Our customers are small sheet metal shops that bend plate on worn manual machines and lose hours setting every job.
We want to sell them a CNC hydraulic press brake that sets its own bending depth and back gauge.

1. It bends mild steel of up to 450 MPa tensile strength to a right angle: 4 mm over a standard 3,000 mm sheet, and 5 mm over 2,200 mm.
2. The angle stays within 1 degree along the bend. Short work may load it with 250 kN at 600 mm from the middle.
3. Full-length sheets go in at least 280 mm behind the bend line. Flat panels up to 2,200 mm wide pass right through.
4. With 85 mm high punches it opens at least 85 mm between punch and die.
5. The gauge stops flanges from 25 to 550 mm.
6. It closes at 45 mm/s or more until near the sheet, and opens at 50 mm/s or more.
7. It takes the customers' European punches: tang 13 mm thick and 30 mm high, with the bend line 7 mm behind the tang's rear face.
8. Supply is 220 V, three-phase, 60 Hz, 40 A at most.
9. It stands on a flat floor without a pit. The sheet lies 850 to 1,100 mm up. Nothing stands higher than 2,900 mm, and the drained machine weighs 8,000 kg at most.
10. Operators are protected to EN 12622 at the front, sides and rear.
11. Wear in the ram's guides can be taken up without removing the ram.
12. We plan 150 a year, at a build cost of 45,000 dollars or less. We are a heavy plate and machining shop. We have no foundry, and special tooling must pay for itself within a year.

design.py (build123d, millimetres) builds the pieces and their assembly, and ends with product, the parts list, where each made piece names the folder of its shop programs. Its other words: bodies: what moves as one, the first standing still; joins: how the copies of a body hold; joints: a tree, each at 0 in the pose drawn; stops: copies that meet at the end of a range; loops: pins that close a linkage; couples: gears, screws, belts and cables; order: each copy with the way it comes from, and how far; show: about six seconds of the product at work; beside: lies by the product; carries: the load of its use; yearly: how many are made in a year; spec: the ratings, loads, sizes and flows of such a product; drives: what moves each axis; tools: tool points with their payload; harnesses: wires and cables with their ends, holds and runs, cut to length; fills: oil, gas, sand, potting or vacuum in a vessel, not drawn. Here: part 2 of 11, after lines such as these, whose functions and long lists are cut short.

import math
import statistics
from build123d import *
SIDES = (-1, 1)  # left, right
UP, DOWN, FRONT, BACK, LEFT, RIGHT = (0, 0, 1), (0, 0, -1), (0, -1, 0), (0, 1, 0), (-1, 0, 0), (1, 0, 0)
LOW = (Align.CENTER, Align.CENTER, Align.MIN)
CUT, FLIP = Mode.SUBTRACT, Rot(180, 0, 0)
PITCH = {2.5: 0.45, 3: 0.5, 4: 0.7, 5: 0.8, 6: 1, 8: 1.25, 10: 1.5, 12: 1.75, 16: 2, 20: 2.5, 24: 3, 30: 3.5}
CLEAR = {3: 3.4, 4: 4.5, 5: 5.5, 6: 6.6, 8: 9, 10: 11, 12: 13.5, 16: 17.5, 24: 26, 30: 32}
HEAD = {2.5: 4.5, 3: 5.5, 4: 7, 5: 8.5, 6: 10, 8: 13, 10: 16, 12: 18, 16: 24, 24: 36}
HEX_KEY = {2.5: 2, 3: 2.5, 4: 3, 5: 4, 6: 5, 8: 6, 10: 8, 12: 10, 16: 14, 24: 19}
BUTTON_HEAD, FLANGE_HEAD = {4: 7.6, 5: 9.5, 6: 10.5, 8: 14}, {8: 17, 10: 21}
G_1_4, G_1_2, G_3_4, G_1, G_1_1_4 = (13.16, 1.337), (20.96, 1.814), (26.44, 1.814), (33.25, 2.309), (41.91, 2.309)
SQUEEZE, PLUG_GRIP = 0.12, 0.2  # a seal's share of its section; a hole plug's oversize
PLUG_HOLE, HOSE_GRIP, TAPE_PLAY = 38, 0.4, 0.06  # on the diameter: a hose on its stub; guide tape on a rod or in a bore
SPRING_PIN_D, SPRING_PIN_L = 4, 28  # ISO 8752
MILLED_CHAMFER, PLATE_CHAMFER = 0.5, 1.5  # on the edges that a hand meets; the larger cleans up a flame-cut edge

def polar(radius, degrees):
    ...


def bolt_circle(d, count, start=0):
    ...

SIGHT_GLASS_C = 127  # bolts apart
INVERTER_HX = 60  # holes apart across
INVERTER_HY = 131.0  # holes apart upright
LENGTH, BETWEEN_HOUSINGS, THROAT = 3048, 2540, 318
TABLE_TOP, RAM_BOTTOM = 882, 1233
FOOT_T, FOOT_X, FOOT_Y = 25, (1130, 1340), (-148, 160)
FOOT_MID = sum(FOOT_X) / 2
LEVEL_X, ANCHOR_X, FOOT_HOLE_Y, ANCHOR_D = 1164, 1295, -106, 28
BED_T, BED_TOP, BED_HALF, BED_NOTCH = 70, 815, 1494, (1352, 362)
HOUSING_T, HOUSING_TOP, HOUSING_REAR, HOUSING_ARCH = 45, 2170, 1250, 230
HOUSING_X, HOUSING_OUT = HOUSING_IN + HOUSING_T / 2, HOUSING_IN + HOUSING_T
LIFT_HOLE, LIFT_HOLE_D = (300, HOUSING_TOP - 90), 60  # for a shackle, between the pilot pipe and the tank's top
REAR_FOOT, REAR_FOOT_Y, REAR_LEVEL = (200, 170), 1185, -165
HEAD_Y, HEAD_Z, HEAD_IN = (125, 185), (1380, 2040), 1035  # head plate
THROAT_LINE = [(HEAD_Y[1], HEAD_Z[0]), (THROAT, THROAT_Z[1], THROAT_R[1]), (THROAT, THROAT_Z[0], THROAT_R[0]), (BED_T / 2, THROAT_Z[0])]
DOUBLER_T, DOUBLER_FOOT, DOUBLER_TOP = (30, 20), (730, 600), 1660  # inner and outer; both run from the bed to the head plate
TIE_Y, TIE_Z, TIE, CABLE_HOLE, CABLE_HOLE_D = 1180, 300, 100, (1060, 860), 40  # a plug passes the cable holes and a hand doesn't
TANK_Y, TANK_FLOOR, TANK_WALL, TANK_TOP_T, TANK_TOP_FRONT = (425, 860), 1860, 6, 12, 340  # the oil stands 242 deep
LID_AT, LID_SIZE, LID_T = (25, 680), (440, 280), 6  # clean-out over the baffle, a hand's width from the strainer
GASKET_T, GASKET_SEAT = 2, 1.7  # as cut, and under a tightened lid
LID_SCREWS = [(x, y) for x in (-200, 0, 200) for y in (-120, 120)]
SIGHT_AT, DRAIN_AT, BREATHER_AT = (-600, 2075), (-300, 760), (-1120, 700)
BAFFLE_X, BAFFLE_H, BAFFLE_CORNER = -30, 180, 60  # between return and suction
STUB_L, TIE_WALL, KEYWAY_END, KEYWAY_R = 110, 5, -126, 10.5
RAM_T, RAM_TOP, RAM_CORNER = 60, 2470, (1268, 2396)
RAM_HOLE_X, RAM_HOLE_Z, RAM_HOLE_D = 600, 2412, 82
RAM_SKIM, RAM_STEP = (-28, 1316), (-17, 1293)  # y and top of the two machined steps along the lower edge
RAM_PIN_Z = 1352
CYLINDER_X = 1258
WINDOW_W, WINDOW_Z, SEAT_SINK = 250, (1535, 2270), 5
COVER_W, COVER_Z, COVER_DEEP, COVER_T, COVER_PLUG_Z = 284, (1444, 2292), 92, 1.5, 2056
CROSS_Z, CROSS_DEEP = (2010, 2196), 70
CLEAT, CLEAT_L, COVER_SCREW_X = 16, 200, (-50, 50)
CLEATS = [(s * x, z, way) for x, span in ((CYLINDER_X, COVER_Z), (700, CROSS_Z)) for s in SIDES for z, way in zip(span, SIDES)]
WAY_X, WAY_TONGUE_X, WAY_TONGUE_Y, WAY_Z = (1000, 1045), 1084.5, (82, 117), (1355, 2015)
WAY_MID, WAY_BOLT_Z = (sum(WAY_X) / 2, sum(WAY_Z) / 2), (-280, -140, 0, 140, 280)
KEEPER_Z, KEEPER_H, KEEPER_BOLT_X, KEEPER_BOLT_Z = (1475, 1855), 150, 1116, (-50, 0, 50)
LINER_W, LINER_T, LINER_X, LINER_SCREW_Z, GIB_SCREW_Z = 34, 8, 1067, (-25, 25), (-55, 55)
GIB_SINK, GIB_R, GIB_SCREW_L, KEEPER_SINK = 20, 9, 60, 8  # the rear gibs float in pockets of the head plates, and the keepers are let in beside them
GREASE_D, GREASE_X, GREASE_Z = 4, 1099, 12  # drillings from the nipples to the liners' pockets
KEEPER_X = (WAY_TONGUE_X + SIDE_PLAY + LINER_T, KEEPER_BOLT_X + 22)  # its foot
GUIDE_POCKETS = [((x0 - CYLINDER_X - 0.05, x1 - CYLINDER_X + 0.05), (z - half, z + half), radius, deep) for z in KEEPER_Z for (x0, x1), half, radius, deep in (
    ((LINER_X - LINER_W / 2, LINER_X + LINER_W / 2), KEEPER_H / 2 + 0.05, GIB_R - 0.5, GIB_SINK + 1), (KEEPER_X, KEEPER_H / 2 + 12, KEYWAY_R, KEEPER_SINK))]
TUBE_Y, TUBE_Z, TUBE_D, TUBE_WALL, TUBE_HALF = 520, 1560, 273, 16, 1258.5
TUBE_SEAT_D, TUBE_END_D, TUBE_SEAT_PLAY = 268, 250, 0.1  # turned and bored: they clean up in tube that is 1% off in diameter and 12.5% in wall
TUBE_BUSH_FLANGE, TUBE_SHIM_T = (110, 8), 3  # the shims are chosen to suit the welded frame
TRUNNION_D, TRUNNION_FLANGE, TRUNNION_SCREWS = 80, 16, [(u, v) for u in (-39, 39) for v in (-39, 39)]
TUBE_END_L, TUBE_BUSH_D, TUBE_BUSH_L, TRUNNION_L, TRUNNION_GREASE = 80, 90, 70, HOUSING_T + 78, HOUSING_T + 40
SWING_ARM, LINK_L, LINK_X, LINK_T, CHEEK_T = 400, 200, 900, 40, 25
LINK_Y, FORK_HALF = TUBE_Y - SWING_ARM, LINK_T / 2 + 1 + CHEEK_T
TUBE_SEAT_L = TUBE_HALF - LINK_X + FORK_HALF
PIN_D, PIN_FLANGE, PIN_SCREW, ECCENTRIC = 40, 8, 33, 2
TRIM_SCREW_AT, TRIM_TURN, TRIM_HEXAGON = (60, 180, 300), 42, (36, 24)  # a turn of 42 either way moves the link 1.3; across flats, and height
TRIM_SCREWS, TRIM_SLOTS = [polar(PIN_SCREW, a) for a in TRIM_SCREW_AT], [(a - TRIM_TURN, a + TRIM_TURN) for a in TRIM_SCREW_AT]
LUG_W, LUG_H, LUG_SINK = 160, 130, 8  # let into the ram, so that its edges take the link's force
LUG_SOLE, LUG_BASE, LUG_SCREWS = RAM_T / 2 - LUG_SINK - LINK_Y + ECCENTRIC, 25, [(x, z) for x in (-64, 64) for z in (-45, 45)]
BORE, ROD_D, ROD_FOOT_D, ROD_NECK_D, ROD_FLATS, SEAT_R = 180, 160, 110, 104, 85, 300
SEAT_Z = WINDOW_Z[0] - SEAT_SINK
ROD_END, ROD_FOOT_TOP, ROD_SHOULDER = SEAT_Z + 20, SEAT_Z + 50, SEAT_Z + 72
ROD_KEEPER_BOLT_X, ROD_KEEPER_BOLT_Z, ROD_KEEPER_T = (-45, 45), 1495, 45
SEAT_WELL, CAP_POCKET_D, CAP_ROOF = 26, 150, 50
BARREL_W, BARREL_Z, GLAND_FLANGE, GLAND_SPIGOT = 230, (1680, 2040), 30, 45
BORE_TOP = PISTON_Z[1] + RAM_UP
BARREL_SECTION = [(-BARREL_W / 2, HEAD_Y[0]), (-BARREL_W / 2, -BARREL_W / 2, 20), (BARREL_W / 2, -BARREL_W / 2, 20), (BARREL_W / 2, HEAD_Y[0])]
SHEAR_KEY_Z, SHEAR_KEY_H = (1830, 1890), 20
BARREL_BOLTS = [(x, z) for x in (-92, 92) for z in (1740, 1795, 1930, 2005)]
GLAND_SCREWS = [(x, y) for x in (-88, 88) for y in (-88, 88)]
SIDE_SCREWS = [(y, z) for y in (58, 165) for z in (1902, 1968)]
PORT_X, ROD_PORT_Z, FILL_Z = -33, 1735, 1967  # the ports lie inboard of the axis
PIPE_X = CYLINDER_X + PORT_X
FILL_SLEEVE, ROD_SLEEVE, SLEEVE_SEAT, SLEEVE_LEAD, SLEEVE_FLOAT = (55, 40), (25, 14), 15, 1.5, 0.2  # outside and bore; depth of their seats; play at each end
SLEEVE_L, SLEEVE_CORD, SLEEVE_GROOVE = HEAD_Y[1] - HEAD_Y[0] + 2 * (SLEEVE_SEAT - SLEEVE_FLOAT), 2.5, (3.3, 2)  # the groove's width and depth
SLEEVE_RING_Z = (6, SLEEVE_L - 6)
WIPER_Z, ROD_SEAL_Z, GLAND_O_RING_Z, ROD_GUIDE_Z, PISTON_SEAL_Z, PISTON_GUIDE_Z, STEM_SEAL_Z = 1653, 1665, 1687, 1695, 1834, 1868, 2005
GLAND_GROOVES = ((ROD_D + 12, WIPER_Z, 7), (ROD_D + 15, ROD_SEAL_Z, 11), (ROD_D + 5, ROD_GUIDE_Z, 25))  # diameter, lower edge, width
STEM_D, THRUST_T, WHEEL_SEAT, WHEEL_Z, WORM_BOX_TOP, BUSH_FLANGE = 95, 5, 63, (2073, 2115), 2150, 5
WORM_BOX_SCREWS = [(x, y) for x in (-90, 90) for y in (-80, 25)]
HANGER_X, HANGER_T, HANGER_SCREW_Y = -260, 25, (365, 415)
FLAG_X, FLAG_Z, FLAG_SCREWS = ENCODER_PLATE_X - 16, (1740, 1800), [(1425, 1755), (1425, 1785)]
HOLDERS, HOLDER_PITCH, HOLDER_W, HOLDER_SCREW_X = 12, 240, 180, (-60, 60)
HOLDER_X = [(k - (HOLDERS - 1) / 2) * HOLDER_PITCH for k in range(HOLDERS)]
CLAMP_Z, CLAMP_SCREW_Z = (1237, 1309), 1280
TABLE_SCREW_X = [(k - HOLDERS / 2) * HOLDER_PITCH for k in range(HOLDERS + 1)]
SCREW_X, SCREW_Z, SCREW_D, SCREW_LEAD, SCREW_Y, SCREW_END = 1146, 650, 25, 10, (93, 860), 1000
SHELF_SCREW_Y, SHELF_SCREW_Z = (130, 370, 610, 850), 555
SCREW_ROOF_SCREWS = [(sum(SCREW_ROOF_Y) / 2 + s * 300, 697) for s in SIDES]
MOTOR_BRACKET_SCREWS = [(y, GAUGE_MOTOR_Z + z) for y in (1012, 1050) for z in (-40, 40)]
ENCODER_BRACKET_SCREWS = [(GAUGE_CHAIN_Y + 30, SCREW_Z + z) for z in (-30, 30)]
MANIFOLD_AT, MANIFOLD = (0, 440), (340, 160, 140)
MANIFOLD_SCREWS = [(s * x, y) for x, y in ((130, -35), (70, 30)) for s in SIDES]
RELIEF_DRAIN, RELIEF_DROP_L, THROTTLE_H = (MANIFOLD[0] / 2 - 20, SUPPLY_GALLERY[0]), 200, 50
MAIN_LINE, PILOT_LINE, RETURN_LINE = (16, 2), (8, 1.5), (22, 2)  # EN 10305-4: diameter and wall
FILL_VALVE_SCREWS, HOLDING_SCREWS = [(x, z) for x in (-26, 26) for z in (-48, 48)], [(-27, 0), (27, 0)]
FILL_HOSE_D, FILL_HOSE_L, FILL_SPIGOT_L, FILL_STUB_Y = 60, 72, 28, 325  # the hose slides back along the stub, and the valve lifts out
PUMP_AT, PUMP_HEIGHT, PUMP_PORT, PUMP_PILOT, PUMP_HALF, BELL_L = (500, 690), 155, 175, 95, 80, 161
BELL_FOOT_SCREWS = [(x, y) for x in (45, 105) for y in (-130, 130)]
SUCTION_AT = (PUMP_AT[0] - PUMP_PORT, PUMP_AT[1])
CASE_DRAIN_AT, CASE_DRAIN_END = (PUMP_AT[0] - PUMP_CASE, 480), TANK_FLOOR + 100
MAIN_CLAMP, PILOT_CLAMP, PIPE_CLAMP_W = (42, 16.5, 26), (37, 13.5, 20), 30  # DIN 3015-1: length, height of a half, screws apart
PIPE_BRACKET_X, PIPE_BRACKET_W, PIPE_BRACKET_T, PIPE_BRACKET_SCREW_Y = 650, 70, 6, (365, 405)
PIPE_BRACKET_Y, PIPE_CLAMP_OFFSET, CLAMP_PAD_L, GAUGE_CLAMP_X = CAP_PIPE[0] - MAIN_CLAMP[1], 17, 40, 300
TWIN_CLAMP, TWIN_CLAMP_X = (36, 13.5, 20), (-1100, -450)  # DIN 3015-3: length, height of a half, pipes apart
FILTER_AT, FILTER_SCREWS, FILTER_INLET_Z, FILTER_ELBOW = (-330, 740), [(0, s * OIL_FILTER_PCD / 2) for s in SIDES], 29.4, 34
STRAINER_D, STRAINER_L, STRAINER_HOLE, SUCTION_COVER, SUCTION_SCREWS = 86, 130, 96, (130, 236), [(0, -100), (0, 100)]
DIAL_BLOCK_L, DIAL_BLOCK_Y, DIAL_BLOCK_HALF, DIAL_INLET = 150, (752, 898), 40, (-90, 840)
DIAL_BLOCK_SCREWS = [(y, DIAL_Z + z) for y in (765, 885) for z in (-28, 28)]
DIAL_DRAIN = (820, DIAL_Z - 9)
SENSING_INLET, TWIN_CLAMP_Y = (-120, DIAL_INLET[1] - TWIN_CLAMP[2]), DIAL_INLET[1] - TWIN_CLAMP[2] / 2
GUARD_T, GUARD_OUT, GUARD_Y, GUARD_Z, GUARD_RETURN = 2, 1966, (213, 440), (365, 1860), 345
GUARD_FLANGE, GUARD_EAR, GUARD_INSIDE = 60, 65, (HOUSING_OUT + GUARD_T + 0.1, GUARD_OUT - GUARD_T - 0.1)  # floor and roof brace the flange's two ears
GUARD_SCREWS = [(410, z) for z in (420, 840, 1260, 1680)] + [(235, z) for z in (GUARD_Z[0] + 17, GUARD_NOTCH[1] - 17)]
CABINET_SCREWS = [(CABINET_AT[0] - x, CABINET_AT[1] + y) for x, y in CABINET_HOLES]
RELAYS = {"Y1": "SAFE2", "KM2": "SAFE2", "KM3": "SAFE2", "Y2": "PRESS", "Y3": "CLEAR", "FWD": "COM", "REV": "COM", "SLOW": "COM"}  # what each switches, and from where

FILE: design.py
BOARD_TERMINALS = {"J2": (-40, 1, "YA YB TOP CREEP HOLD RUN RESET STOP1A 0V +24V"), "J3": (50, 1, "+24VF STOP2A STOP1B STOP2B UP DOWN XA XB XMIN XMAX"),
                   "J4": (-40, -1, "+24VS SAFE2 Y1 KM2 KM3 PRESS Y2 CLEAR Y3"), "J5": (50, -1, "COM FWD REV SLOW")}  # x, upper or lower edge, nets
PENDANT_NETS = ["+24VF", "0V", *[f"OUT{k + 1}" for k in range(len(RELAYS))], *BOARD_TERMINALS["J3"][2].split()[:0:-1], *BOARD_TERMINALS["J2"][2].split()[-3::-1]]
WALL_STUD_AT, DOOR_STUD_AT, RING_LUG_T = (-150, 170), (-140, 40), 1  # earth studs in the floor (x, z) and in the door (x, y)
INVERTER_AT, INVERTER_RISER = (-192, -90), (80, 60, 3)  # on a piece of tube, its heat sink stands in free air above the ducts
INVERTER_SCREWS = [(INVERTER_AT[0] + u * INVERTER_HX / 2, INVERTER_AT[1] + v * INVERTER_HY / 2) for u in SIDES for v in SIDES]

# Pendant arm
POST_AT, POST_D, POST_BORE, POST_FOOT_T, POST_TOP = (-1130, 320), 110, 62, 16, 2635
POST_FOOT_X, POST_FOOT_Y, POST_FOOT_NOTCH = (-HOUSING_OUT, -1055), (250, 480), (-1200, 355)  # the notch leaves the lifting hole open to the crane
POST_SCREWS = [(-HOUSING_X, 380), *[(x, 460) for x in (-HOUSING_X, -1185, -1075)]]
ARM_L, ARM_ANGLE, ARM_SWING = 1755, -31, (-70, 0)  # at the inner stop the pendant stays clear of the light curtain however it is swivelled
ARM_Z, ARM_TUBE = 2705, 60  # the raised ram passes 167 under the tube
ARM_SOCKET, ARM_SEAT, ARM_TOP, SOCKET_W, SOCKET_SCREWS = 118, 55, 2750, 74, (15, 40)
SOCKET_PLAY, SOCKET_SEAT_GAP = 0.5, 0.05  # the extruded tube holds +-0.3; of this play, the part at a wall that the tube is screwed to
SWIVEL_D, SWIVEL_L, SWIVEL_GROOVE, SWIVEL_BORE = 60, 32, 5, 40
SWIVEL_TRACK, SWIVEL_PIN_R = 8.1, 27
ARM_BUSH, SPINDLE_L, SPINDLE_GRIP, SPINDLE_GROOVE = (SWIVEL_D, 65, 40), 160, 0.08, (52, 10)  # in the post
ARM_PIN, ARM_PIN_R, ARM_PIN_RISE, ARM_PIN_AT = (12, 40), 41, 8, 180 + sum(ARM_SWING) / 2  # it runs in a slot under the knuckle
ARM_SLOT_W, ARM_PIN_HOLE = ARM_PIN[0] + 0.4, ARM_PIN[0] - 0.04  # the hole is reamed undersize
ARM_SLOT_ARC = [ARM_PIN_AT - end - s * math.degrees((ARM_SLOT_W - ARM_PIN[0]) / 2 / ARM_PIN_R) for end, s in zip(ARM_SWING[::-1], SIDES)]
ELBOW_BOTTOM, COLLAR_Z, ELBOW_SCREW = 2582, (1888, 1922, 1986), (ARM_SEAT - ARM_SOCKET - SOCKET_SCREWS[0], 0, -48)

# Pendant. Its pieces are drawn from the middle of its top.
PENDANT, PENDANT_TOP, PENDANT_ANGLE, PENDANT_SWING = (592, 130, 396), 1857, -27, (-60, 60)
NECK_SWING = [ARM_ANGLE - PENDANT_ANGLE - a for a in PENDANT_SWING[::-1]]
PENDANT_SIDE, PENDANT_RAIL, PENDANT_RECESS, PENDANT_CAP_T = 80, 33, 12, 3
PANEL_Y = PENDANT_RECESS - PENDANT[1] / 2
NECK_SCREWS, NECK_PLATE_T, BACK_SCREW_X, BACK_PILOT = bolt_circle(74, 4, 45), 6, (-150, 150), 3.3
HANDLE_X, HANDLE_Y, HANDLE_DROP, HANDLE_D, HANDLE_SEAM = PENDANT[0] / 2 - 20, -40, 100, 20, 190
HANDLE_WALL, HANDLE_TAPPED, HANDLE_SPIGOT = 5, 30, (9.8, 30)
HANDLE_BEND = [(HANDLE_X, 0, 0), (HANDLE_X, 0, -HANDLE_DROP), (HANDLE_SEAM, 0, -HANDLE_DROP)]
CONTROLLER_AT, CONTROLLER, CONTROLLER_RIM, SCREEN_AT, SCREEN, SCREEN_BEZEL = (-88, -199), (232, 178), 5, (-42, 21), (72, 60), (92, 78)
CONTROLLER_STUDS = [(x, y) for x in (-108, 108) for y in (-81, 81)]
BUTTON_X, BUTTON_Z, SELECTOR_AT, STOP_AT = (78, 135, 192), (-100, -210), (105, -326), (178, -319)

# Pedal stand. Its pieces are drawn from the middle of its front edge.
STAND_AT, STAND_ANGLE, STAND_Z = (-759, -1332), -11.5, (5, 13)
STAND_HALF, STAND_FEET = [(155, 0), (155, 275), (60, 440)], [(-143, 30), (143, 30), (0, 415)]
STAND_POST_Y, STAND_POST, STAND_TOP, STAND_SOCKET_Z, STOP_BOX, STOP_BOX_LID = 310, 60, 815, 65, (95, 95, 62), 20
STAND_WALL, STOP_BOX_SCREWS, STOP_LID_SCREWS = 3, [(x, 0) for x in (-20, 20)], bolt_circle(112, 4, 45)
HOOD_W, HOOD_H, HOOD_R, HOOD_Y, HOOD_WALL, HOOD_FLOOR = 262, 160, 20, (10, 150), 6, 14
HOOD_SCREWS = [(x, 25) for x in (-58, 58)]
TREADLE_X, TREADLE_W, TREADLE_PIVOT, TREADLE_TIP, TREADLE_TILT = (-58, 58), 78, (118, 50), 36, 8

# What holds the cables
CONDUIT_D, CABLE_D, PENDANT_CABLE_D, BRIDGE_H = 14, 8.1, 12.4, 10
SWITCH_CABLE_D = (6.4, 5.2)  # the left door's cable has a gland of its own, the right one runs in the ram sensors' bundle
LIP_CLIP_AT, LIP_CLIP_REACH = (1640, 1842), 18
GROMMET_AT, GROMMET_D = {-1: (1430, 1660), 1: (1450, 1180)}, 32
SWITCH_GROMMET_AT, SENSOR_HOLE, STAND_HOLE_D = (1915, 1570), (950, 1930), 12
GLAND_Z = 70
GLAND_BORES = {"Large gland": CONDUIT_D, "Medium gland": PENDANT_CABLE_D, "Small gland": CABLE_D}  # as tightened
CABINET_GLANDS = {  # kind; x; floor or roof; z
    "Curtain sender": ("Large gland", 150, -1, GLAND_Z), "Curtain receiver": ("Large gland", 75, -1, GLAND_Z),
    "Pump motor": ("Large gland", -160, 1, GLAND_Z), "Supply": ("Large gland", -60, -1, GLAND_Z),
    "Valves": ("Medium gland", -110, 1, GLAND_Z), "Gauge sensors": ("Medium gland", -125, -1, GLAND_Z),
    "Ram sensors": ("Medium gland", -5, 1, GLAND_Z), "Pendant": ("Medium gland", -20, 1, 165),
    "Pedals": ("Small gland", 20, -1, GLAND_Z), "Gauge motor": ("Small gland", -21, -1, GLAND_Z),
    "Depth motor": ("Small gland", -60, 1, GLAND_Z), "Left door switch": ("Small gland", 192, -1, GLAND_Z),
    "Holding valves": ("Medium gland", -205, 1, GLAND_Z), "Gate switches": ("Medium gland", 112, -1, GLAND_Z),
}


# Features that many pieces share. Each works on the part that is being built.

def on(points, out, across=None):
    """Places at the points, with z along out and x along across."""
    return [Location(Plane(origin=p, z_dir=out, x_dir=across)) for p in points]


def block(x, y, z, mode=Mode.ADD):
    """A box between two values on each axis; one number is a width about 0."""
    spans = [s if isinstance(s, tuple) else (-s / 2, s / 2) for s in (x, y, z)]
    with Locations(tuple((a + b) / 2 for a, b in spans)):
        Box(*(abs(b - a) for a, b in spans), mode=mode)


def rods(points, way, d, length, mode=Mode.ADD):
    with Locations(*on(points, way)):
        Cylinder(d / 2, length, align=LOW, mode=mode)


def disc(d, z0, z1, mode=Mode.ADD):
    rods([(0, 0, z0)], UP, d, z1 - z0, mode)


def drilled(points, way, d, depth):
    rods(points, way, d, depth, CUT)


def cleared(points, way, m, depth, sunk=0):
    """Clearance holes for screws of size m, counterbored by sunk."""
    drilled(points, way, CLEAR[m], depth)
    if sunk:
        drilled(points, way, HEAD[m] + (2 if m > 6 else 1), sunk)


def tapped(points, way, m, depth):
    """Blind tapped holes; the core drill goes three pitches further."""
    drilled(points, way, m, depth)
    drilled(points, way, m - PITCH[m], depth + 3 * PITCH[m])


def reamed(points, way, d, depth):
    """Blind reamed holes; the drill goes a little further."""
    drilled(points, way, d, depth)
    pointed(points, way, d - 0.3, depth + 0.5)


def pointed(points, way, d, depth):
    """Drillings that end in the drill's point."""
    with BuildPart(mode=Mode.PRIVATE) as drill:
        turned([(0, 0), (d / 2, 0), (d / 2, depth), (0, depth + 0.3 * d)])
    add([place * drill.part for place in on(points, way)], mode=CUT)


def outline(corners):
    """A face from corners (u, v), or (u, v, radius) where one is rounded."""
    with BuildSketch(mode=Mode.PRIVATE) as shape:
        with BuildLine():
            Polyline(*[c[:2] for c in corners], close=True)
        make_face()
        for u, v, radius in [c for c in corners if len(c) == 3]:
            fillet(shape.vertices().sort_by_distance((u, v, 0))[0], radius)
    return shape.sketch


def rectangle(u, v, radius=0):
    (u0, u1), (v0, v1) = [s if isinstance(s, tuple) else (-s / 2, s / 2) for s in (u, v)]
    return outline([(*c, radius) if radius else c for c in ((u0, v0), (u1, v0), (u1, v1), (u0, v1))])


def slot(a, b, width):
    with BuildSketch(mode=Mode.PRIVATE) as shape:
        SlotCenterPoint(((a[0] + b[0]) / 2, (a[1] + b[1]) / 2), b, width)
    return shape.sketch


def arc_slot(radius, angles, width):
    with BuildSketch(mode=Mode.PRIVATE) as shape:
        with BuildLine(mode=Mode.PRIVATE):
            track = CenterArc((0, 0), radius, angles[0], angles[1] - angles[0])
        SlotArc(track, width)
    return shape.sketch


def hexagon(flats):
    return outline(bolt_circle(flats / math.cos(math.pi / 6), 6))


def belt_shape(r1, r2, span):
    """Two circles, at 0 and at span along u, and their common tangents."""
    lean = 90 - math.degrees(math.asin((r1 - r2) / span))
    (a, b), (c, d) = polar(r1, lean), polar(r2, lean)
    with BuildSketch(mode=Mode.PRIVATE) as shape:
        with BuildLine():
            Line((a, b), (span + c, d))
            ThreePointArc((span + c, d), (span + r2, 0), (span + c, -d))
            Line((span + c, -d), (a, -b))
            ThreePointArc((a, -b), (-r1, 0), (a, b))
        make_face()
    return shape.sketch


def prism(axis, section, span, mode=Mode.ADD):
    """Extrudes a section along an axis. It is drawn in (y, z) for X, (x, z) for Y and (x, y) for Z."""
    a, b = sorted(span) if isinstance(span, tuple) else (-span / 2, span / 2)
    plane = {"X": Plane.YZ.offset(a), "Y": Plane.XZ.offset(-b), "Z": Plane.XY.offset(a)}[axis]
    extrude(plane * (outline(section) if isinstance(section, list) else section), amount=b - a, dir=plane.z_dir, mode=mode)


def rim(plate, axis):
    """The straight edges round both broad faces of a plate that lies square to an axis."""
    faces = plate.faces().sort_by(axis)
    return [edge for face in (faces[0], faces[-1]) for edge in face.outer_wire().edges().filter_by(GeomType.LINE)]


def broken(edges, across, size):
    """Chamfers straight square edges from end to end. One of the two faces at each is square to across."""
    for edge in edges:
        extrude(Plane(origin=edge @ 0, x_dir=across, z_dir=edge % 0) * outline(bolt_circle(2 * size, 4)), amount=edge.length, dir=edge % 0, mode=CUT)


def turned(profile, mode=Mode.ADD, start=0, sweep=360):
    """Revolves corners (r, z) about z."""
    revolve(Rot(0, 0, start) * (Plane.XZ * outline(profile)), axis=Axis.Z, revolution_arc=sweep, mode=mode)


def folded(path, t, radius=None):
    """The section of a sheet that lies to the left of a path, with bends of one inside radius."""
    radius, points = radius or t, [Vector(*p) for p in path]
    ways = [(b - a).normalized() for a, b in zip(points, points[1:])]
    near, far = [], []
    for p, a, b in zip(points, ways[:1] + ways, ways + ways[-1:]):
        q, turn = p + Vector(-a.Y - b.Y, a.X + b.X) * (t / (1 + a.dot(b))), a.cross(b).Z
        near.append((p.X, p.Y, radius + t * (turn > 0)) if turn else (p.X, p.Y))
        far.append((q.X, q.Y, radius + t * (turn < 0)) if turn else (q.X, q.Y))
    return outline(near + far[::-1])


def pan(w, h, depth, t):
    """A sheet tray with its outer face on z = 0 and four flanges toward +z, which meet corner to corner above a relief."""
    for axis, a, b in (("Y", w, h), ("X", h, w)):
        prism(axis, folded([(-a / 2, depth), (-a / 2, 0), (a / 2, 0), (a / 2, depth)], t), b - 4 * t)
        for s in SIDES:
            prism(axis, rectangle((s * a / 2, s * (a / 2 - t)), (2.5 * t, depth)), b - 2 * t - 0.4)


def tube_section(w, h, wall):
    return rectangle(w, h, 1.5 * wall) - rectangle(w - 2 * wall, h - 2 * wall, 0.5 * wall)


def handed(part, side):
    """The part as drawn for the right side, or its mirror image for the left."""
    return part if side > 0 else mirror(part, about=Plane.YZ)


# Standard parts and plain stock

def make_cap_screw(m, length):  # ISO 4762
    with BuildPart() as screw:
        r, edge = HEAD[m] / 2, m / 12
        turned([(0, -length), (m / 2 - 0.5, -length), (m / 2, 0.5 - length), (m / 2, 0), (r, 0), (r, m - edge), (r - edge, m), (0, m)])
        prism("Z", hexagon(HEX_KEY[m]), (0.45 * m, m), CUT)
    return screw.part


def make_flange_screw(m, length):  # a cap screw whose flange bridges a slot
    with BuildPart() as screw:
        add(make_cap_screw(m, length))
        disc(FLANGE_HEAD[m], 0, m / 4)
    return screw.part


def make_button_screw(m, length):  # ISO 7380
    with BuildPart() as screw:
        r = BUTTON_HEAD[m] / 2
        turned([(0, -length), (m / 2, -length), (m / 2, 0), (r, 0), (r, 0.1 * m), (0.75 * r, 0.42 * m, m / 2), (0.42 * r, 0.55 * m), (0, 0.55 * m)])
        prism("Z", hexagon(0.6 * m), (0.2 * m, m), CUT)
    return screw.part


def make_tapping_screw(d, length):  # ISO 7049
    with BuildPart() as screw:
        turned([(0, -length), (0.4, -length), (d / 2, 0.8 * d - length), (d / 2, 0), (4, 0), (4, 2), (2.6, 3.5), (0, 3.5)])
        for arms in ((4, 0.8), (0.8, 4)):
            block(*arms, (1.6, 3.5), CUT)
    return screw.part


def make_flat_screw(m, length):  # ISO 10642
    with BuildPart() as screw:
        turned([(0, -length), (m / 2, -length), (m / 2, -0.62 * m), (1.12 * m, 0), (0, 0)])
        prism("Z", hexagon(m * 2 / 3), (-0.4 * m, 0), CUT)
    return screw.part


def make_set_screw(m, length):  # ISO 4026
    with BuildPart() as screw:
        turned([(0, -length), (m / 2 - 0.6, -length), (m / 2, 0.6 - length), (m / 2, 0), (0, 0)])
        prism("Z", hexagon(m / 2), (-0.45 * m, 0), CUT)
    return screw.part


def make_nut(m, flats, height):  # ISO 4032, ISO 4035
    with BuildPart() as nut:
        prism("Z", hexagon(flats), (0, height))
        disc(m, 0, height, CUT)
    return nut.part


def make_nylon_nut(m, flats, height):  # ISO 7040
    with BuildPart() as nut:
        add(make_nut(m, flats, height))
        turned([(m / 2, height), (0.47 * flats, height), (0.4 * flats, height + 0.3 * m), (m / 2, height + 0.3 * m)])
    return nut.part


def make_lock_nut(m, flats, height):  # with a captive toothed washer
    with BuildPart() as nut:
        prism("Z", [polar(flats / 2 + 0.5 - (k % 4 > 1), 10 * k) for k in range(36)], (0, 0.7))
        prism("Z", hexagon(flats), (0.7, height))
        disc(m, 0, height, CUT)
    return nut.part


def make_ring(bore, outside, length):
    with BuildPart() as ring:
        disc(outside, 0, length)
        disc(bore, 0, length, CUT)
    return ring.part


def make_spring_pin():  # ISO 8752, sprung shut
    return make_ring(0.6 * SPRING_PIN_D, SPRING_PIN_D + 0.04, SPRING_PIN_L)


def make_plain_bush(bore, outside, length):  # ISO 3547, as pressed in
    return make_ring(bore, outside + 0.05, length)


def make_flanged_bush(bore, outside, length, flange, thick):
    r, seat = bore / 2, outside / 2
    with BuildPart() as bush:
        turned([(r + 1, -thick), (flange / 2, -thick), (flange / 2, 0), (seat, 0), (seat, length - 2), (seat - 0.6, length), (r, length), (r, 1 - thick)])
    return bush.part


def make_grease_nipple():  # DIN 71412 A, M6
    with BuildPart() as nipple:
        turned([(0, -5.5), (3, -5.5), (3, 3), (2.2, 5), (3.25, 7), (3.25, 8), (1.9, 10), (0, 10)])
        prism("Z", hexagon(7), (0, 3))
        disc(2, -5.5, 8, CUT)
    return nipple.part


def make_o_ring(bore, cord):
    with BuildPart() as ring:
        Torus((bore + cord) / 2, cord / 2)
    return ring.part


def make_u_cup(bore, outside, height):  # with its lip as moulded
    r, w = bore / 2, (outside - bore) / 2
    with BuildPart() as seal:
        turned([(r, 0), (r + w, 0), (r + w, height), (r + 0.7 * w, height), (r + w / 2, height / 2), (r + 0.3 * w, height), (r - SQUEEZE * w, height), (r, height / 2)])
    return seal.part


def make_key(width, height, length):  # DIN 6885 A, lying along z with its height along +x
    with BuildPart() as key:
        prism("X", slot((0, (width - length) / 2), (0, (length - width) / 2), width), (0, height))
    return key.part


def make_box_tube(w, h, wall, length):
    with BuildPart() as tube:
        prism("Z", tube_section(w, h, wall), (0, length))
    return tube.part


def make_hole_plug(hole, head, length):
    r = (hole + PLUG_GRIP) / 2
    with BuildPart() as plug:
        turned([(0, -length), (r - 0.6, -length), (r, 1 - length), (r, 0), (head / 2, 0), (head / 2, 3, 2), (0, 3)])
    return plug.part


# Frame

def make_bed():
    x, z = BED_NOTCH
    half = [(x, FOOT_T), (x, z, 25), (BED_HALF, z, 35), (BED_HALF, BED_TOP)]
    with BuildPart() as bed:
        prism("Y", half + [(-c[0], *c[1:]) for c in half[::-1]], BED_T)
        broken([e for e in rim(bed, Axis.Y) if e.center().Z < BED_TOP - 1], BACK, PLATE_CHAMFER)  # the table covers the top edges
        drilled([(-SCREW_X, -BED_T / 2, SCREW_Z)], BACK, PLUG_HOLE, BED_T)  # reaches the left gauge screw
        tapped([(x, 0, BED_TOP) for x in TABLE_SCREW_X], DOWN, 12, 24)
    return bed.part


def make_housing(side):
    out, inward, outward = side * HOUSING_T / 2, (-side, 0, 0), (side, 0, 0)
    with BuildPart() as housing:
        prism("X", [(BED_T / 2, FOOT_T), (140, FOOT_T), (220, HOUSING_ARCH, 60), (1030, HOUSING_ARCH, 60), (1115, FOOT_T), (HOUSING_REAR, FOOT_T),
                    (HOUSING_REAR, HOUSING_TOP - 320), (HOUSING_REAR - 260, HOUSING_TOP), (HEAD_Y[1], HOUSING_TOP), *THROAT_LINE], HOUSING_T)
        broken([e for e in rim(housing, Axis.X) if e.center().Y > THROAT + 1 and e.center().Z > HOUSING_ARCH - 1], RIGHT, PLATE_CHAMFER)  # top, rear and arch; the front is welded
        drilled([(out, *LIFT_HOLE)], inward, LIFT_HOLE_D, HOUSING_T)
        drilled([(out, TUBE_Y, TUBE_Z)], inward, TRUNNION_D, HOUSING_T)
        drilled([(out, *CABLE_HOLE)], inward, CABLE_HOLE_D, HOUSING_T)  # cables to the back gauge
        drilled([(out, *SENSOR_HOLE)], inward, CABLE_HOLE_D, HOUSING_T)  # cables to the ram's sensors
        tapped([(out, TUBE_Y + u, TUBE_Z + v) for u, v in TRUNNION_SCREWS], inward, 12, 24)
        tapped([(out, y, z) for y, z in GUARD_SCREWS], inward, 8, 18)
        tapped([(-out, y, SHELF_SCREW_Z) for y in SHELF_SCREW_Y], outward, 12, 22)
        tapped([(-out, y, z) for y, z in SCREW_ROOF_SCREWS], outward, 8, 18)
        if side < 0:
            tapped([(out, y, z) for y, z in CABINET_SCREWS + DIAL_BLOCK_SCREWS], inward, 8, 20)
            drilled([(out, *DIAL_DRAIN)], inward, 7, HOUSING_T)
            tapped([(-out, y, z) for y, z in ENCODER_BRACKET_SCREWS], outward, 6, 12)
            tapped([(0, y, HOUSING_TOP) for x, y in POST_SCREWS[:2]], DOWN, 12, 20)
        else:
            tapped([(-out, y, z) for y, z in MOTOR_BRACKET_SCREWS], outward, 10, 20)
    return housing.part


def make_throat_doubler():  # with the outer one it keeps the throat at 102 MPa under the rated force, and their welds under 85
    low, rear, neck = DOUBLER_FOOT[0], THROAT + 300, TUBE_Y - 170
    with BuildPart() as doubler:
        prism("X", [(BED_T / 2, low), (rear, low, 300), (rear, 1240, 150), (neck, 1430, 100), (neck, DOUBLER_TOP, 100), (HEAD_Y[1], DOUBLER_TOP), *THROAT_LINE], DOUBLER_T[0])
    return doubler.part


def make_outer_doubler():  # it ends a weld's width before the guard's flange
    low, rear = DOUBLER_FOOT[1], GUARD_Y[1] - GUARD_FLANGE - 10
    with BuildPart() as doubler:
        prism("X", [(BED_T / 2, low), (rear, low, 200), (rear, DOUBLER_TOP, 100), (HEAD_Y[1], DOUBLER_TOP), *THROAT_LINE], DOUBLER_T[1])
    return doubler.part


def make_head_plate(side):  # x = 0 on the cylinder's axis
    (front, rear), thick = HEAD_Y, HEAD_Y[1] - HEAD_Y[0]
    with BuildPart() as plate:
        block((HEAD_IN - CYLINDER_X, BARREL_W / 2), HEAD_Y, HEAD_Z)
        prism("Y", rectangle((KEYWAY_END, BARREL_W), SHEAR_KEY_Z, KEYWAY_R), (front, front + SHEAR_KEY_H + 1), CUT)
        cleared([(x, front, z) for x, z in BARREL_BOLTS], BACK, 24, thick)
        for z, sleeve, screws, m in ((FILL_Z, FILL_SLEEVE, FILL_VALVE_SCREWS, 12), (ROD_PORT_Z, ROD_SLEEVE, HOLDING_SCREWS, 10)):
            drilled([(PORT_X, front, z)], BACK, sleeve[0] + 3, thick)
            tapped([(PORT_X + u, rear, z + v) for u, v in screws], FRONT, m, 27)
        for x, z, radius, deep in GUIDE_POCKETS:
            prism("Y", rectangle(x, z, radius), (front, front + deep), CUT)
        for z in KEEPER_Z:
            cleared([(KEEPER_BOLT_X - CYLINDER_X, front, z + dz) for dz in KEEPER_BOLT_Z], BACK, 16, thick)
            drilled([(LINER_X - CYLINDER_X, front, z + dz) for dz in GIB_SCREW_Z], BACK, 12, thick)
            drilled([(LINER_X - CYLINDER_X, front, z)], BACK, 20, thick)  # a grease gun reaches the gib's nipple
            nipple = [(GREASE_X - CYLINDER_X, rear, z + side * GREASE_Z)]
            tapped(nipple, FRONT, 6, 8)
            drilled(nipple, FRONT, 5, thick)
        tapped([(BARREL_W / 2, y, z) for y, z in SIDE_SCREWS if y > front], LEFT, 10, 18)
    return handed(plate.part, side)


def make_front_foot():
    with BuildPart() as foot:
        block(FOOT_X[1] - FOOT_X[0], FOOT_Y, FOOT_T)
        drilled([(LEVEL_X - FOOT_MID, FOOT_HOLE_Y, FOOT_T / 2)], DOWN, 24, FOOT_T)
        drilled([(ANCHOR_X - FOOT_MID, FOOT_HOLE_Y, FOOT_T / 2)], DOWN, ANCHOR_D, FOOT_T)
    return foot.part


def make_rear_foot():
    with BuildPart() as foot:
        block((-REAR_FOOT[0], 0), REAR_FOOT[1], (0, FOOT_T))
        drilled([(REAR_LEVEL, 0, FOOT_T)], DOWN, 24, FOOT_T)
        drilled([(REAR_LEVEL + 65, 0, FOOT_T)], DOWN, ANCHOR_D, FOOT_T)
    return foot.part


def make_gusset():
    with BuildPart() as gusset:
        prism("X", [(0, 0), (0, 155), (-25, 155), (-77, 12), (-77, 0)], 25)
    return gusset.part


def make_rear_tie():
    return make_box_tube(TIE, TIE, TIE_WALL, BETWEEN_HOUSINGS)


def make_tank():
    (front, rear), top = TANK_Y, HOUSING_TOP - TANK_TOP_T
    with BuildPart() as tank:
        prism("X", folded([(front, top), (front, TANK_FLOOR), (rear, TANK_FLOOR), (rear, top)], TANK_WALL, 10), BETWEEN_HOUSINGS)
        drilled([(s * PIPE_X, front, FILL_Z) for s in SIDES], BACK, FILL_HOSE_D + 0.4, TANK_WALL)
        drilled([(SIGHT_AT[0], rear, SIGHT_AT[1] + s * SIGHT_GLASS_C / 2) for s in SIDES], FRONT, 10, TANK_WALL)
        drilled([(*DRAIN_AT, TANK_FLOOR)], UP, 20, TANK_WALL)
    return tank.part


def make_tank_baffle():  # oil passes over it and through its cut corners
    (front, rear), low, c = (TANK_Y[0] + TANK_WALL, TANK_Y[1] - TANK_WALL), TANK_FLOOR + TANK_WALL, BAFFLE_CORNER
    with BuildPart() as baffle:
        prism("X", [(front + c, low), (rear - c, low), (rear, low + c), (rear, low + BAFFLE_H), (front, low + BAFFLE_H), (front, low + c)], TANK_WALL)
    return baffle.part

def make_tank_top():
    with BuildPart() as top:
        block(BETWEEN_HOUSINGS, (TANK_TOP_FRONT, TANK_Y[1]), (-TANK_TOP_T, 0))
        prism("Z", Pos(*LID_AT) * rectangle(LID_SIZE[0] - 80, LID_SIZE[1] - 80, 30), (-TANK_TOP_T, 0), CUT)
        for (x, y), pattern, d in ((LID_AT, LID_SCREWS, 8), (MANIFOLD_AT, MANIFOLD_SCREWS, 10), (MANIFOLD_AT, [RELIEF_DRAIN], 14),
                                   (PUMP_AT, BELL_FOOT_SCREWS, 12), (SUCTION_AT, [(0, 0)], STRAINER_HOLE), (SUCTION_AT, SUCTION_SCREWS, 8), (FILTER_AT, [(0, 0)], 89),
                                   (FILTER_AT, FILTER_SCREWS, 8), (BREATHER_AT, [(0, 0)], G_1[0]), ((0, 0), POST_SCREWS[2:], 12),
                                   ((HANGER_X, 0), [(0, y) for y in HANGER_SCREW_Y], 10), (CASE_DRAIN_AT, [(0, 0)], G_1_2[0]),
                                   *[((s * PIPE_BRACKET_X, 0), [(0, y) for y in PIPE_BRACKET_SCREW_Y], 8) for s in SIDES],
                                   ((GAUGE_CLAMP_X, DIAL_INLET[1]), [(0, s * PILOT_CLAMP[2] / 2) for s in SIDES], 6), ((0, TWIN_CLAMP_Y), [(x, 0) for x in TWIN_CLAMP_X], 6)):
            drilled([(x + u, y + v, 0) for u, v in pattern], DOWN, d, TANK_TOP_T)
    return top.part


def make_tank_lid():
    with BuildPart() as lid:
        prism("Z", rectangle(*LID_SIZE, 15), (0, LID_T))
        cleared([(x, y, 0) for x, y in LID_SCREWS], UP, 8, LID_T)
    return lid.part


def make_lid_gasket():
    with BuildPart() as gasket:
        prism("Z", rectangle(*LID_SIZE, 15) - rectangle(LID_SIZE[0] - 80, LID_SIZE[1] - 80, 30), (0, GASKET_T))
        cleared([(x, y, 0) for x, y in LID_SCREWS], UP, 8, GASKET_T)
    return gasket.part


def make_fill_stub():
    with BuildPart() as stub:
        disc(FILL_HOSE_D, 0, STUB_L)
        disc(FILL_HOSE_D - 6, 0, STUB_L, CUT)
    return stub.part


def make_relief_drop_pipe():  # ends under the oil
    d, wall = RETURN_LINE
    return make_ring(d - 2 * wall, d, RELIEF_DROP_L)


def make_drain_nipple():
    r = G_3_4[0] / 2
    with BuildPart() as nipple:
        turned([(9, 0), (17, 0), (17, -26), (r, -26), (r, -41.5), (r - 1.5, -43), (9, -43)])
    return nipple.part


def make_breather():
    with BuildPart() as breather:
        turned([(0, -12), (G_1[0] / 2, -12), (G_1[0] / 2, 0), (23, 0), (23, 18), (38, 18), (38, 60, 10), (0, 60)])
        disc(24, -12, 30, CUT)
    return breather.part


# Ram, covers and guides

def make_ram():
    front, half = -RAM_T / 2, [(LENGTH / 2, RAM_BOTTOM), (LENGTH / 2, RAM_CORNER[1]), (RAM_CORNER[0], RAM_TOP)]
    with BuildPart() as ram:
        prism("Y", half + [(-x, z) for x, z in half[::-1]], RAM_T)
        broken(rim(ram, Axis.Y), BACK, PLATE_CHAMFER)
        for y, z in (RAM_SKIM, RAM_STEP):
            block(LENGTH, (front, y), (RAM_BOTTOM, z), CUT)
        chamfer([level.sort_by(Axis.Y)[0] for level in ram.edges().filter_by(Axis.X).filter_by_position(Axis.Y, front, 0).group_by(Axis.Z)[:3]], MILLED_CHAMFER)
        drilled([(s * RAM_HOLE_X, front, RAM_HOLE_Z) for s in SIDES], BACK, RAM_HOLE_D, RAM_T)
        for s in SIDES:
            x = s * CYLINDER_X
            prism("Y", Pos(x, 0) * rectangle(WINDOW_W, WINDOW_Z, 40), RAM_T, CUT)
            block((x - ROD_FOOT_D / 2 - 0.5, x + ROD_FOOT_D / 2 + 0.5), RAM_T, (SEAT_Z, WINDOW_Z[0]), CUT)
            cleared([(x + u, front, ROD_KEEPER_BOLT_Z) for u in ROD_KEEPER_BOLT_X], BACK, 16, RAM_T)
            tapped([(s * WAY_MID[0], -front, WAY_MID[1] + z) for z in WAY_BOLT_Z], FRONT, 16, 34)
            prism("Y", Pos(s * LINK_X, TUBE_Z + LINK_L) * rectangle(LUG_W + 4, LUG_H, KEYWAY_R), (-front - LUG_SINK, -front), CUT)
            tapped([(s * LINK_X + u, -front - LUG_SINK, TUBE_Z + LINK_L + v) for u, v in LUG_SCREWS], FRONT, 16, 30)
            tapped([(s * LENGTH / 2, 0, RAM_PIN_Z)], (-s, 0, 0), 12, 24)
        tapped([(x + u, RAM_STEP[0], CLAMP_SCREW_Z) for x in HOLDER_X for u in HOLDER_SCREW_X], BACK, 10, 22)
        tapped([(x, -front, z) for x, z in FLAG_SCREWS], FRONT, 6, 12)
    return ram.part


def make_cylinder_cover():
    high = COVER_Z[1] - COVER_Z[0]
    with BuildPart() as cover:
        pan(COVER_W, high, COVER_DEEP, COVER_T)
        drilled([(0, COVER_PLUG_Z - sum(COVER_Z) / 2, 0)], UP, PLUG_HOLE, COVER_T)
        cleared([(x, -high / 2, COVER_DEEP - CLEAT / 2) for x in COVER_SCREW_X], BACK, 5, high)
    return cover.part


def make_cross_cover():
    (low, high), back = CROSS_Z, -RAM_T / 2
    with BuildPart() as cover:
        prism("X", folded([(back, high), (back - CROSS_DEEP, high), (back - CROSS_DEEP, low), (back, low)], COVER_T, 4), 2 * CYLINDER_X - COVER_W - 1)
        cleared([(x + u, back - CLEAT / 2, low) for x, z, way in CLEATS if z == low for u in COVER_SCREW_X], UP, 5, high - low)
    return cover.part


def make_cover_cleat():
    with BuildPart() as cleat:
        Box(CLEAT_L, CLEAT, CLEAT)
        drilled([(x, 0, CLEAT / 2) for x in COVER_SCREW_X], DOWN, 5, CLEAT)
    return cleat.part


def make_lifting_pin():  # the die chains hook on these
    with BuildPart() as pin:
        turned([(0, -20), (4.8, -20), (6, -18.8), (6, -3), (4.7, -3), (4.7, 0), (9, 0), (9, 4), (6, 4), (6, 28), (9, 28), (9, 34, 2), (0, 34)])
        block(2, 20, (31, 34), CUT)
    return pin.part


def make_guide_way():
    (x0, x1), tip, (y0, y1) = [x - WAY_MID[0] for x in WAY_X], WAY_TONGUE_X - WAY_MID[0], WAY_TONGUE_Y
    with BuildPart() as way:
        prism("Z", [(x0, RAM_T / 2), (x1, RAM_T / 2), (x1, y0), (tip, y0), (tip, y1), (x0, y1)], WAY_Z[1] - WAY_Z[0])
        cleared([(0, y1, z) for z in WAY_BOLT_Z], FRONT, 16, y1, 27)
    return way.part


def make_guide_keeper():
    lip, jaw, foot = LINER_X - LINER_W / 2 - KEEPER_BOLT_X, WAY_TONGUE_Y[0] - 0.1 - LINER_T, HEAD_Y[0] + KEEPER_SINK
    wall, back = [x - KEEPER_BOLT_X for x in KEEPER_X]
    with BuildPart() as keeper:
        prism("Z", [(lip, jaw - 30), (back, jaw - 30), (back, foot), (wall, foot), (wall, jaw), (lip, jaw)], KEEPER_H)
        tapped([(0, foot, z) for z in KEEPER_BOLT_Z], FRONT, 16, 42)
        drilled([(LINER_X - KEEPER_BOLT_X, jaw, z) for z in LINER_SCREW_Z], FRONT, 6, 30)
        tapped([(wall, sum(WAY_TONGUE_Y) / 2, z) for z in LINER_SCREW_Z], RIGHT, 6, 12)
        feed, gallery = GREASE_X - KEEPER_BOLT_X, jaw - 8
        pointed([(feed, foot, GREASE_Z)], FRONT, 5.5, foot - gallery + 2)
        pointed([(wall, sum(WAY_TONGUE_Y) / 2, GREASE_Z)], RIGHT, GREASE_D, feed - wall)
        pointed([(lip, gallery, GREASE_Z)], RIGHT, 5, feed - lip)
        drilled([(lip, gallery, GREASE_Z)], RIGHT, 6, 12)  # plugged
        pointed([(LINER_X - KEEPER_BOLT_X, jaw, GREASE_Z)], FRONT, GREASE_D, jaw - gallery)
    return keeper.part


def make_guide_liner():
    with BuildPart() as liner:
        block(KEEPER_H, LINER_W, (0, LINER_T))
        cleared([(x, 0, 0) for x in LINER_SCREW_Z], UP, 6, LINER_T)
        with Locations(*[(x, 0, LINER_T - 4.22) for x in LINER_SCREW_Z]):
            Cone(3, 7.22, 4.22, align=LOW, mode=CUT)  # the heads lie 0.5 under the sliding face
        prism("Z", slot((-GREASE_Z, 0), (GREASE_Z, 0), 6), (LINER_T - 1, LINER_T), CUT)  # grease pocket
        drilled([(s * GREASE_Z, 0, 0) for s in SIDES], UP, GREASE_D, LINER_T)
    return liner.part


def make_guide_gib():  # two screws behind it set the guide's play and take up wear
    with BuildPart() as gib:
        prism("Z", rectangle(KEEPER_H, LINER_W, GIB_R), (-GIB_SINK, LINER_T))
        prism("Z", slot((GIB_SCREW_Z[0], 0), (GIB_SCREW_Z[1], 0), 6), (LINER_T - 1, LINER_T), CUT)  # grease pocket
        tapped([(0, 0, -GIB_SINK)], UP, 6, 8)
        disc(GREASE_D, -GIB_SINK, LINER_T, CUT)
    return gib.part


# Torque tube and links

def make_torque_tube():  # the inner arms and the tube ends stop on shoulders; between the forks it keeps its full wall
    r, bore, seat, socket, shoulder = TUBE_D / 2, TUBE_D / 2 - TUBE_WALL, (TUBE_SEAT_D - TUBE_SEAT_PLAY) / 2, TUBE_END_D / 2, TUBE_SEAT_L
    half = [(bore, TUBE_END_L), (socket, TUBE_END_L), (socket, 1), (socket + 1, 0), (seat - 1, 0), (seat, 3), (seat, shoulder), (r, shoulder)]
    with BuildPart() as tube:
        turned(half + [(u, 2 * TUBE_HALF - z) for u, z in half[::-1]])
    return tube.part


def make_tube_end():  # both bush seats are bored in line after welding
    r, plug = TUBE_BUSH_D / 2, (TUBE_END_D - TUBE_SEAT_PLAY) / 2
    with BuildPart() as tube_end:
        turned([(r + 1, 0), (plug - 4, 0), (plug, 4), (plug, TUBE_END_L - 1), (plug - 1, TUBE_END_L), (r, TUBE_END_L), (r, 1)])  # bevelled for the weld
    return tube_end.part


def make_tube_bush():  # pressed in, it keeps 0.15 of play on its trunnion
    return make_flanged_bush(TRUNNION_D + 0.16, TUBE_BUSH_D + 0.07, TUBE_BUSH_L, *TUBE_BUSH_FLANGE)


def make_tube_shim():
    return make_ring(TRUNNION_D + 0.5, TUBE_BUSH_FLANGE[0], TUBE_SHIM_T)


def make_swing_arm():
    with BuildPart() as arm:
        prism("Z", belt_shape(TUBE_D / 2 + 30, 45, SWING_ARM), CHEEK_T)
        disc(TUBE_SEAT_D, -CHEEK_T, CHEEK_T, CUT)
        drilled([(SWING_ARM, 0, -CHEEK_T / 2)], UP, PIN_D, CHEEK_T)
        drilled([(SWING_ARM - PIN_SCREW, 0, -CHEEK_T / 2)], UP, 8, CHEEK_T)
    return arm.part


def make_trunnion():
    r = TRUNNION_D / 2 - 0.03
    with BuildPart() as trunnion:
        turned([(0, -TRUNNION_FLANGE), (70, -TRUNNION_FLANGE), (70, 0), (r, 0), (r, TRUNNION_L - 4), (r - 2, TRUNNION_L), (0, TRUNNION_L)])
        disc(6, -TRUNNION_FLANGE, 8 - TRUNNION_FLANGE, CUT)  # for a grease nipple
        pointed([(0, 0, -TRUNNION_FLANGE)], UP, 5, TRUNNION_FLANGE + TRUNNION_GREASE + 3)
        drilled([(0, 0, TRUNNION_GREASE)], RIGHT, GREASE_D, r)  # to the middle of the bush
        cleared([(u, v, 0) for u, v in TRUNNION_SCREWS], DOWN, 12, TRUNNION_FLANGE)
    return trunnion.part


def make_link():
    with BuildPart() as link:
        prism("X", slot((0, 0), (0, LINK_L), 84), LINK_T)
        drilled([(-LINK_T / 2, 0, z) for z in (0, LINK_L)], RIGHT, PIN_D + 4, LINK_T)
    return link.part


def make_ram_lug():  # drawn about its pin's axis, like the two cheeks that are welded on
    with BuildPart() as lug:
        prism("Y", rectangle(LUG_W, LUG_H - 0.1, 12), (LUG_SOLE, LUG_SOLE + LUG_BASE))
        cleared([(x, LUG_SOLE, z) for x, z in LUG_SCREWS], BACK, 16, LUG_BASE)
    return lug.part


def make_lug_cheek(side):  # the stepped pin comes from -x
    foot = LUG_SOLE + LUG_BASE
    with BuildPart() as cheek:
        prism("X", [(foot, -45), (45, -45, 44), (45, 45, 44), (foot, 45)], (side * FORK_HALF, side * (FORK_HALF - CHEEK_T)))
        drilled([(-FORK_HALF, 0, 0)], RIGHT, PIN_D - 5 * side, 2 * FORK_HALF)
        if side < 0:
            drilled([(-FORK_HALF, y, z) for y, z in TRIM_SCREWS], RIGHT, 8, CHEEK_T)
    return cheek.part


def make_link_pin():
    with BuildPart() as pin:
        disc(84, -PIN_FLANGE, 0)
        disc(PIN_D - 0.04, 0, 2 * FORK_HALF)
        chamfer(pin.edges().sort_by(Axis.Z)[-1], 2)
        cleared([(PIN_SCREW, 0, 0)], DOWN, 8, PIN_FLANGE)
    return pin.part


def make_eccentric_pin():  # a spanner turns it to trim the ram level, 0.035 a degree; three screws clamp its flange
    flats, high = TRIM_HEXAGON
    with BuildPart() as pin:
        disc(84, -PIN_FLANGE, 0)
        prism("Z", hexagon(flats), (-PIN_FLANGE - high, -PIN_FLANGE))
        disc(PIN_D + 4.96, 0, CHEEK_T)
        rods([(ECCENTRIC, 0, CHEEK_T)], UP, PIN_D - 0.04, LINK_T + 1.5)
        disc(PIN_D - 5.04, CHEEK_T, 2 * FORK_HALF)
        chamfer(pin.edges().sort_by(Axis.Z)[-1], 2)
        for angles in TRIM_SLOTS:
            prism("Z", arc_slot(PIN_SCREW, angles, CLEAR[8]), (-PIN_FLANGE, 0), CUT)
    return pin.part


# Cylinders

def sleeve_seat(point, way, d):
    """The bore for a port sleeve, with a lead-in for its O-ring."""
    drilled([point], way, d, SLEEVE_SEAT)
    with Locations(*on([point], way)):
        Cone(d / 2 + SLEEVE_LEAD, d / 2, SLEEVE_LEAD, align=LOW, mode=CUT)


def make_port_sleeve(d, bore):  # leads the oil through the head plate, and is faced to suit its thickness
    r = d / 2 - 0.03
    with BuildPart() as sleeve:
        turned([(bore / 2, 0), (r - 0.5, 0), (r, 0.5), (r, SLEEVE_L - 0.5), (r - 0.5, SLEEVE_L), (bore / 2, SLEEVE_L)])
        for z in SLEEVE_RING_Z:
            turned([(u, z + s * SLEEVE_GROOVE[0] / 2) for u, s in ((d / 2 - SLEEVE_GROOVE[1], -1), (d, -1), (d, 1), (d / 2 - SLEEVE_GROOVE[1], 1))], CUT)
    return sleeve.part


def make_barrel(side):
    (low, top), back = BARREL_Z, HEAD_Y[0]
    with BuildPart() as barrel:
        prism("Z", BARREL_SECTION, BARREL_Z)
        block(BARREL_W, (back, back + SHEAR_KEY_H), (SHEAR_KEY_Z[0] + 0.1, SHEAR_KEY_Z[1]))
        turned([(0, low), (BORE / 2 + 1.5, low), (BORE / 2, low + 3), (BORE / 2, BORE_TOP), (CAP_POCKET_D / 2, BORE_TOP), (CAP_POCKET_D / 2, top - CAP_ROOF),
                (STEM_D / 2, top - CAP_ROOF), (STEM_D / 2, top), (0, top)], CUT)
        disc(STEM_D + 15, STEM_SEAL_Z - 1, STEM_SEAL_Z + 10, CUT)
        tapped([(x, back, z) for x, z in BARREL_BOLTS], FRONT, 24, 44)
        tapped([(x, y, low) for x, y in GLAND_SCREWS], UP, 16, 37)
        tapped([(x, y, top) for x, y in WORM_BOX_SCREWS], DOWN, 16, 32)
        tapped([(BARREL_W / 2, y, z) for y, z in SIDE_SCREWS if y < back], LEFT, 10, 18)
        for z, (seat, d) in ((FILL_Z, FILL_SLEEVE), (ROD_PORT_Z, ROD_SLEEVE)):
            sleeve_seat((PORT_X, back, z), FRONT, seat)
            drilled([(PORT_X, back, z)], FRONT, d, back)
    return handed(barrel.part, side)


def make_gland():
    seat = BARREL_Z[0]
    with BuildPart() as gland:
        prism("Z", rectangle(BARREL_W, BARREL_W, 20), (seat - GLAND_FLANGE, seat))
        disc(BORE - 0.06, seat, seat + GLAND_SPIGOT)
        chamfer(gland.edges().sort_by(Axis.Z)[-1], 2)
        disc(ROD_D + 0.5, seat - GLAND_FLANGE, seat + GLAND_SPIGOT, CUT)
        for d, z, width in GLAND_GROOVES:
            disc(d, z, z + width, CUT)
        turned([(BORE / 2 + r, GLAND_O_RING_Z + z) for r, z in ((-4, -3.3), (1, -3.3), (1, 3.3), (-4, 3.3))], CUT)
        cleared([(x, y, seat - GLAND_FLANGE) for x, y in GLAND_SCREWS], UP, 16, GLAND_FLANGE, 12)
    return gland.part


def seat_dish(top):
    """The half section above the spherical face between rod and seat."""
    r = ROD_FOOT_D / 2
    rim = ROD_END + SEAT_R - math.sqrt(SEAT_R ** 2 - r ** 2)
    with BuildSketch(Plane.XZ, mode=Mode.PRIVATE) as dish:
        with BuildLine():
            RadiusArc((0, ROD_END), (r, rim), -SEAT_R)
            Polyline((r, rim), (r, top), (0, top), (0, ROD_END))
        make_face()
    return dish.sketch
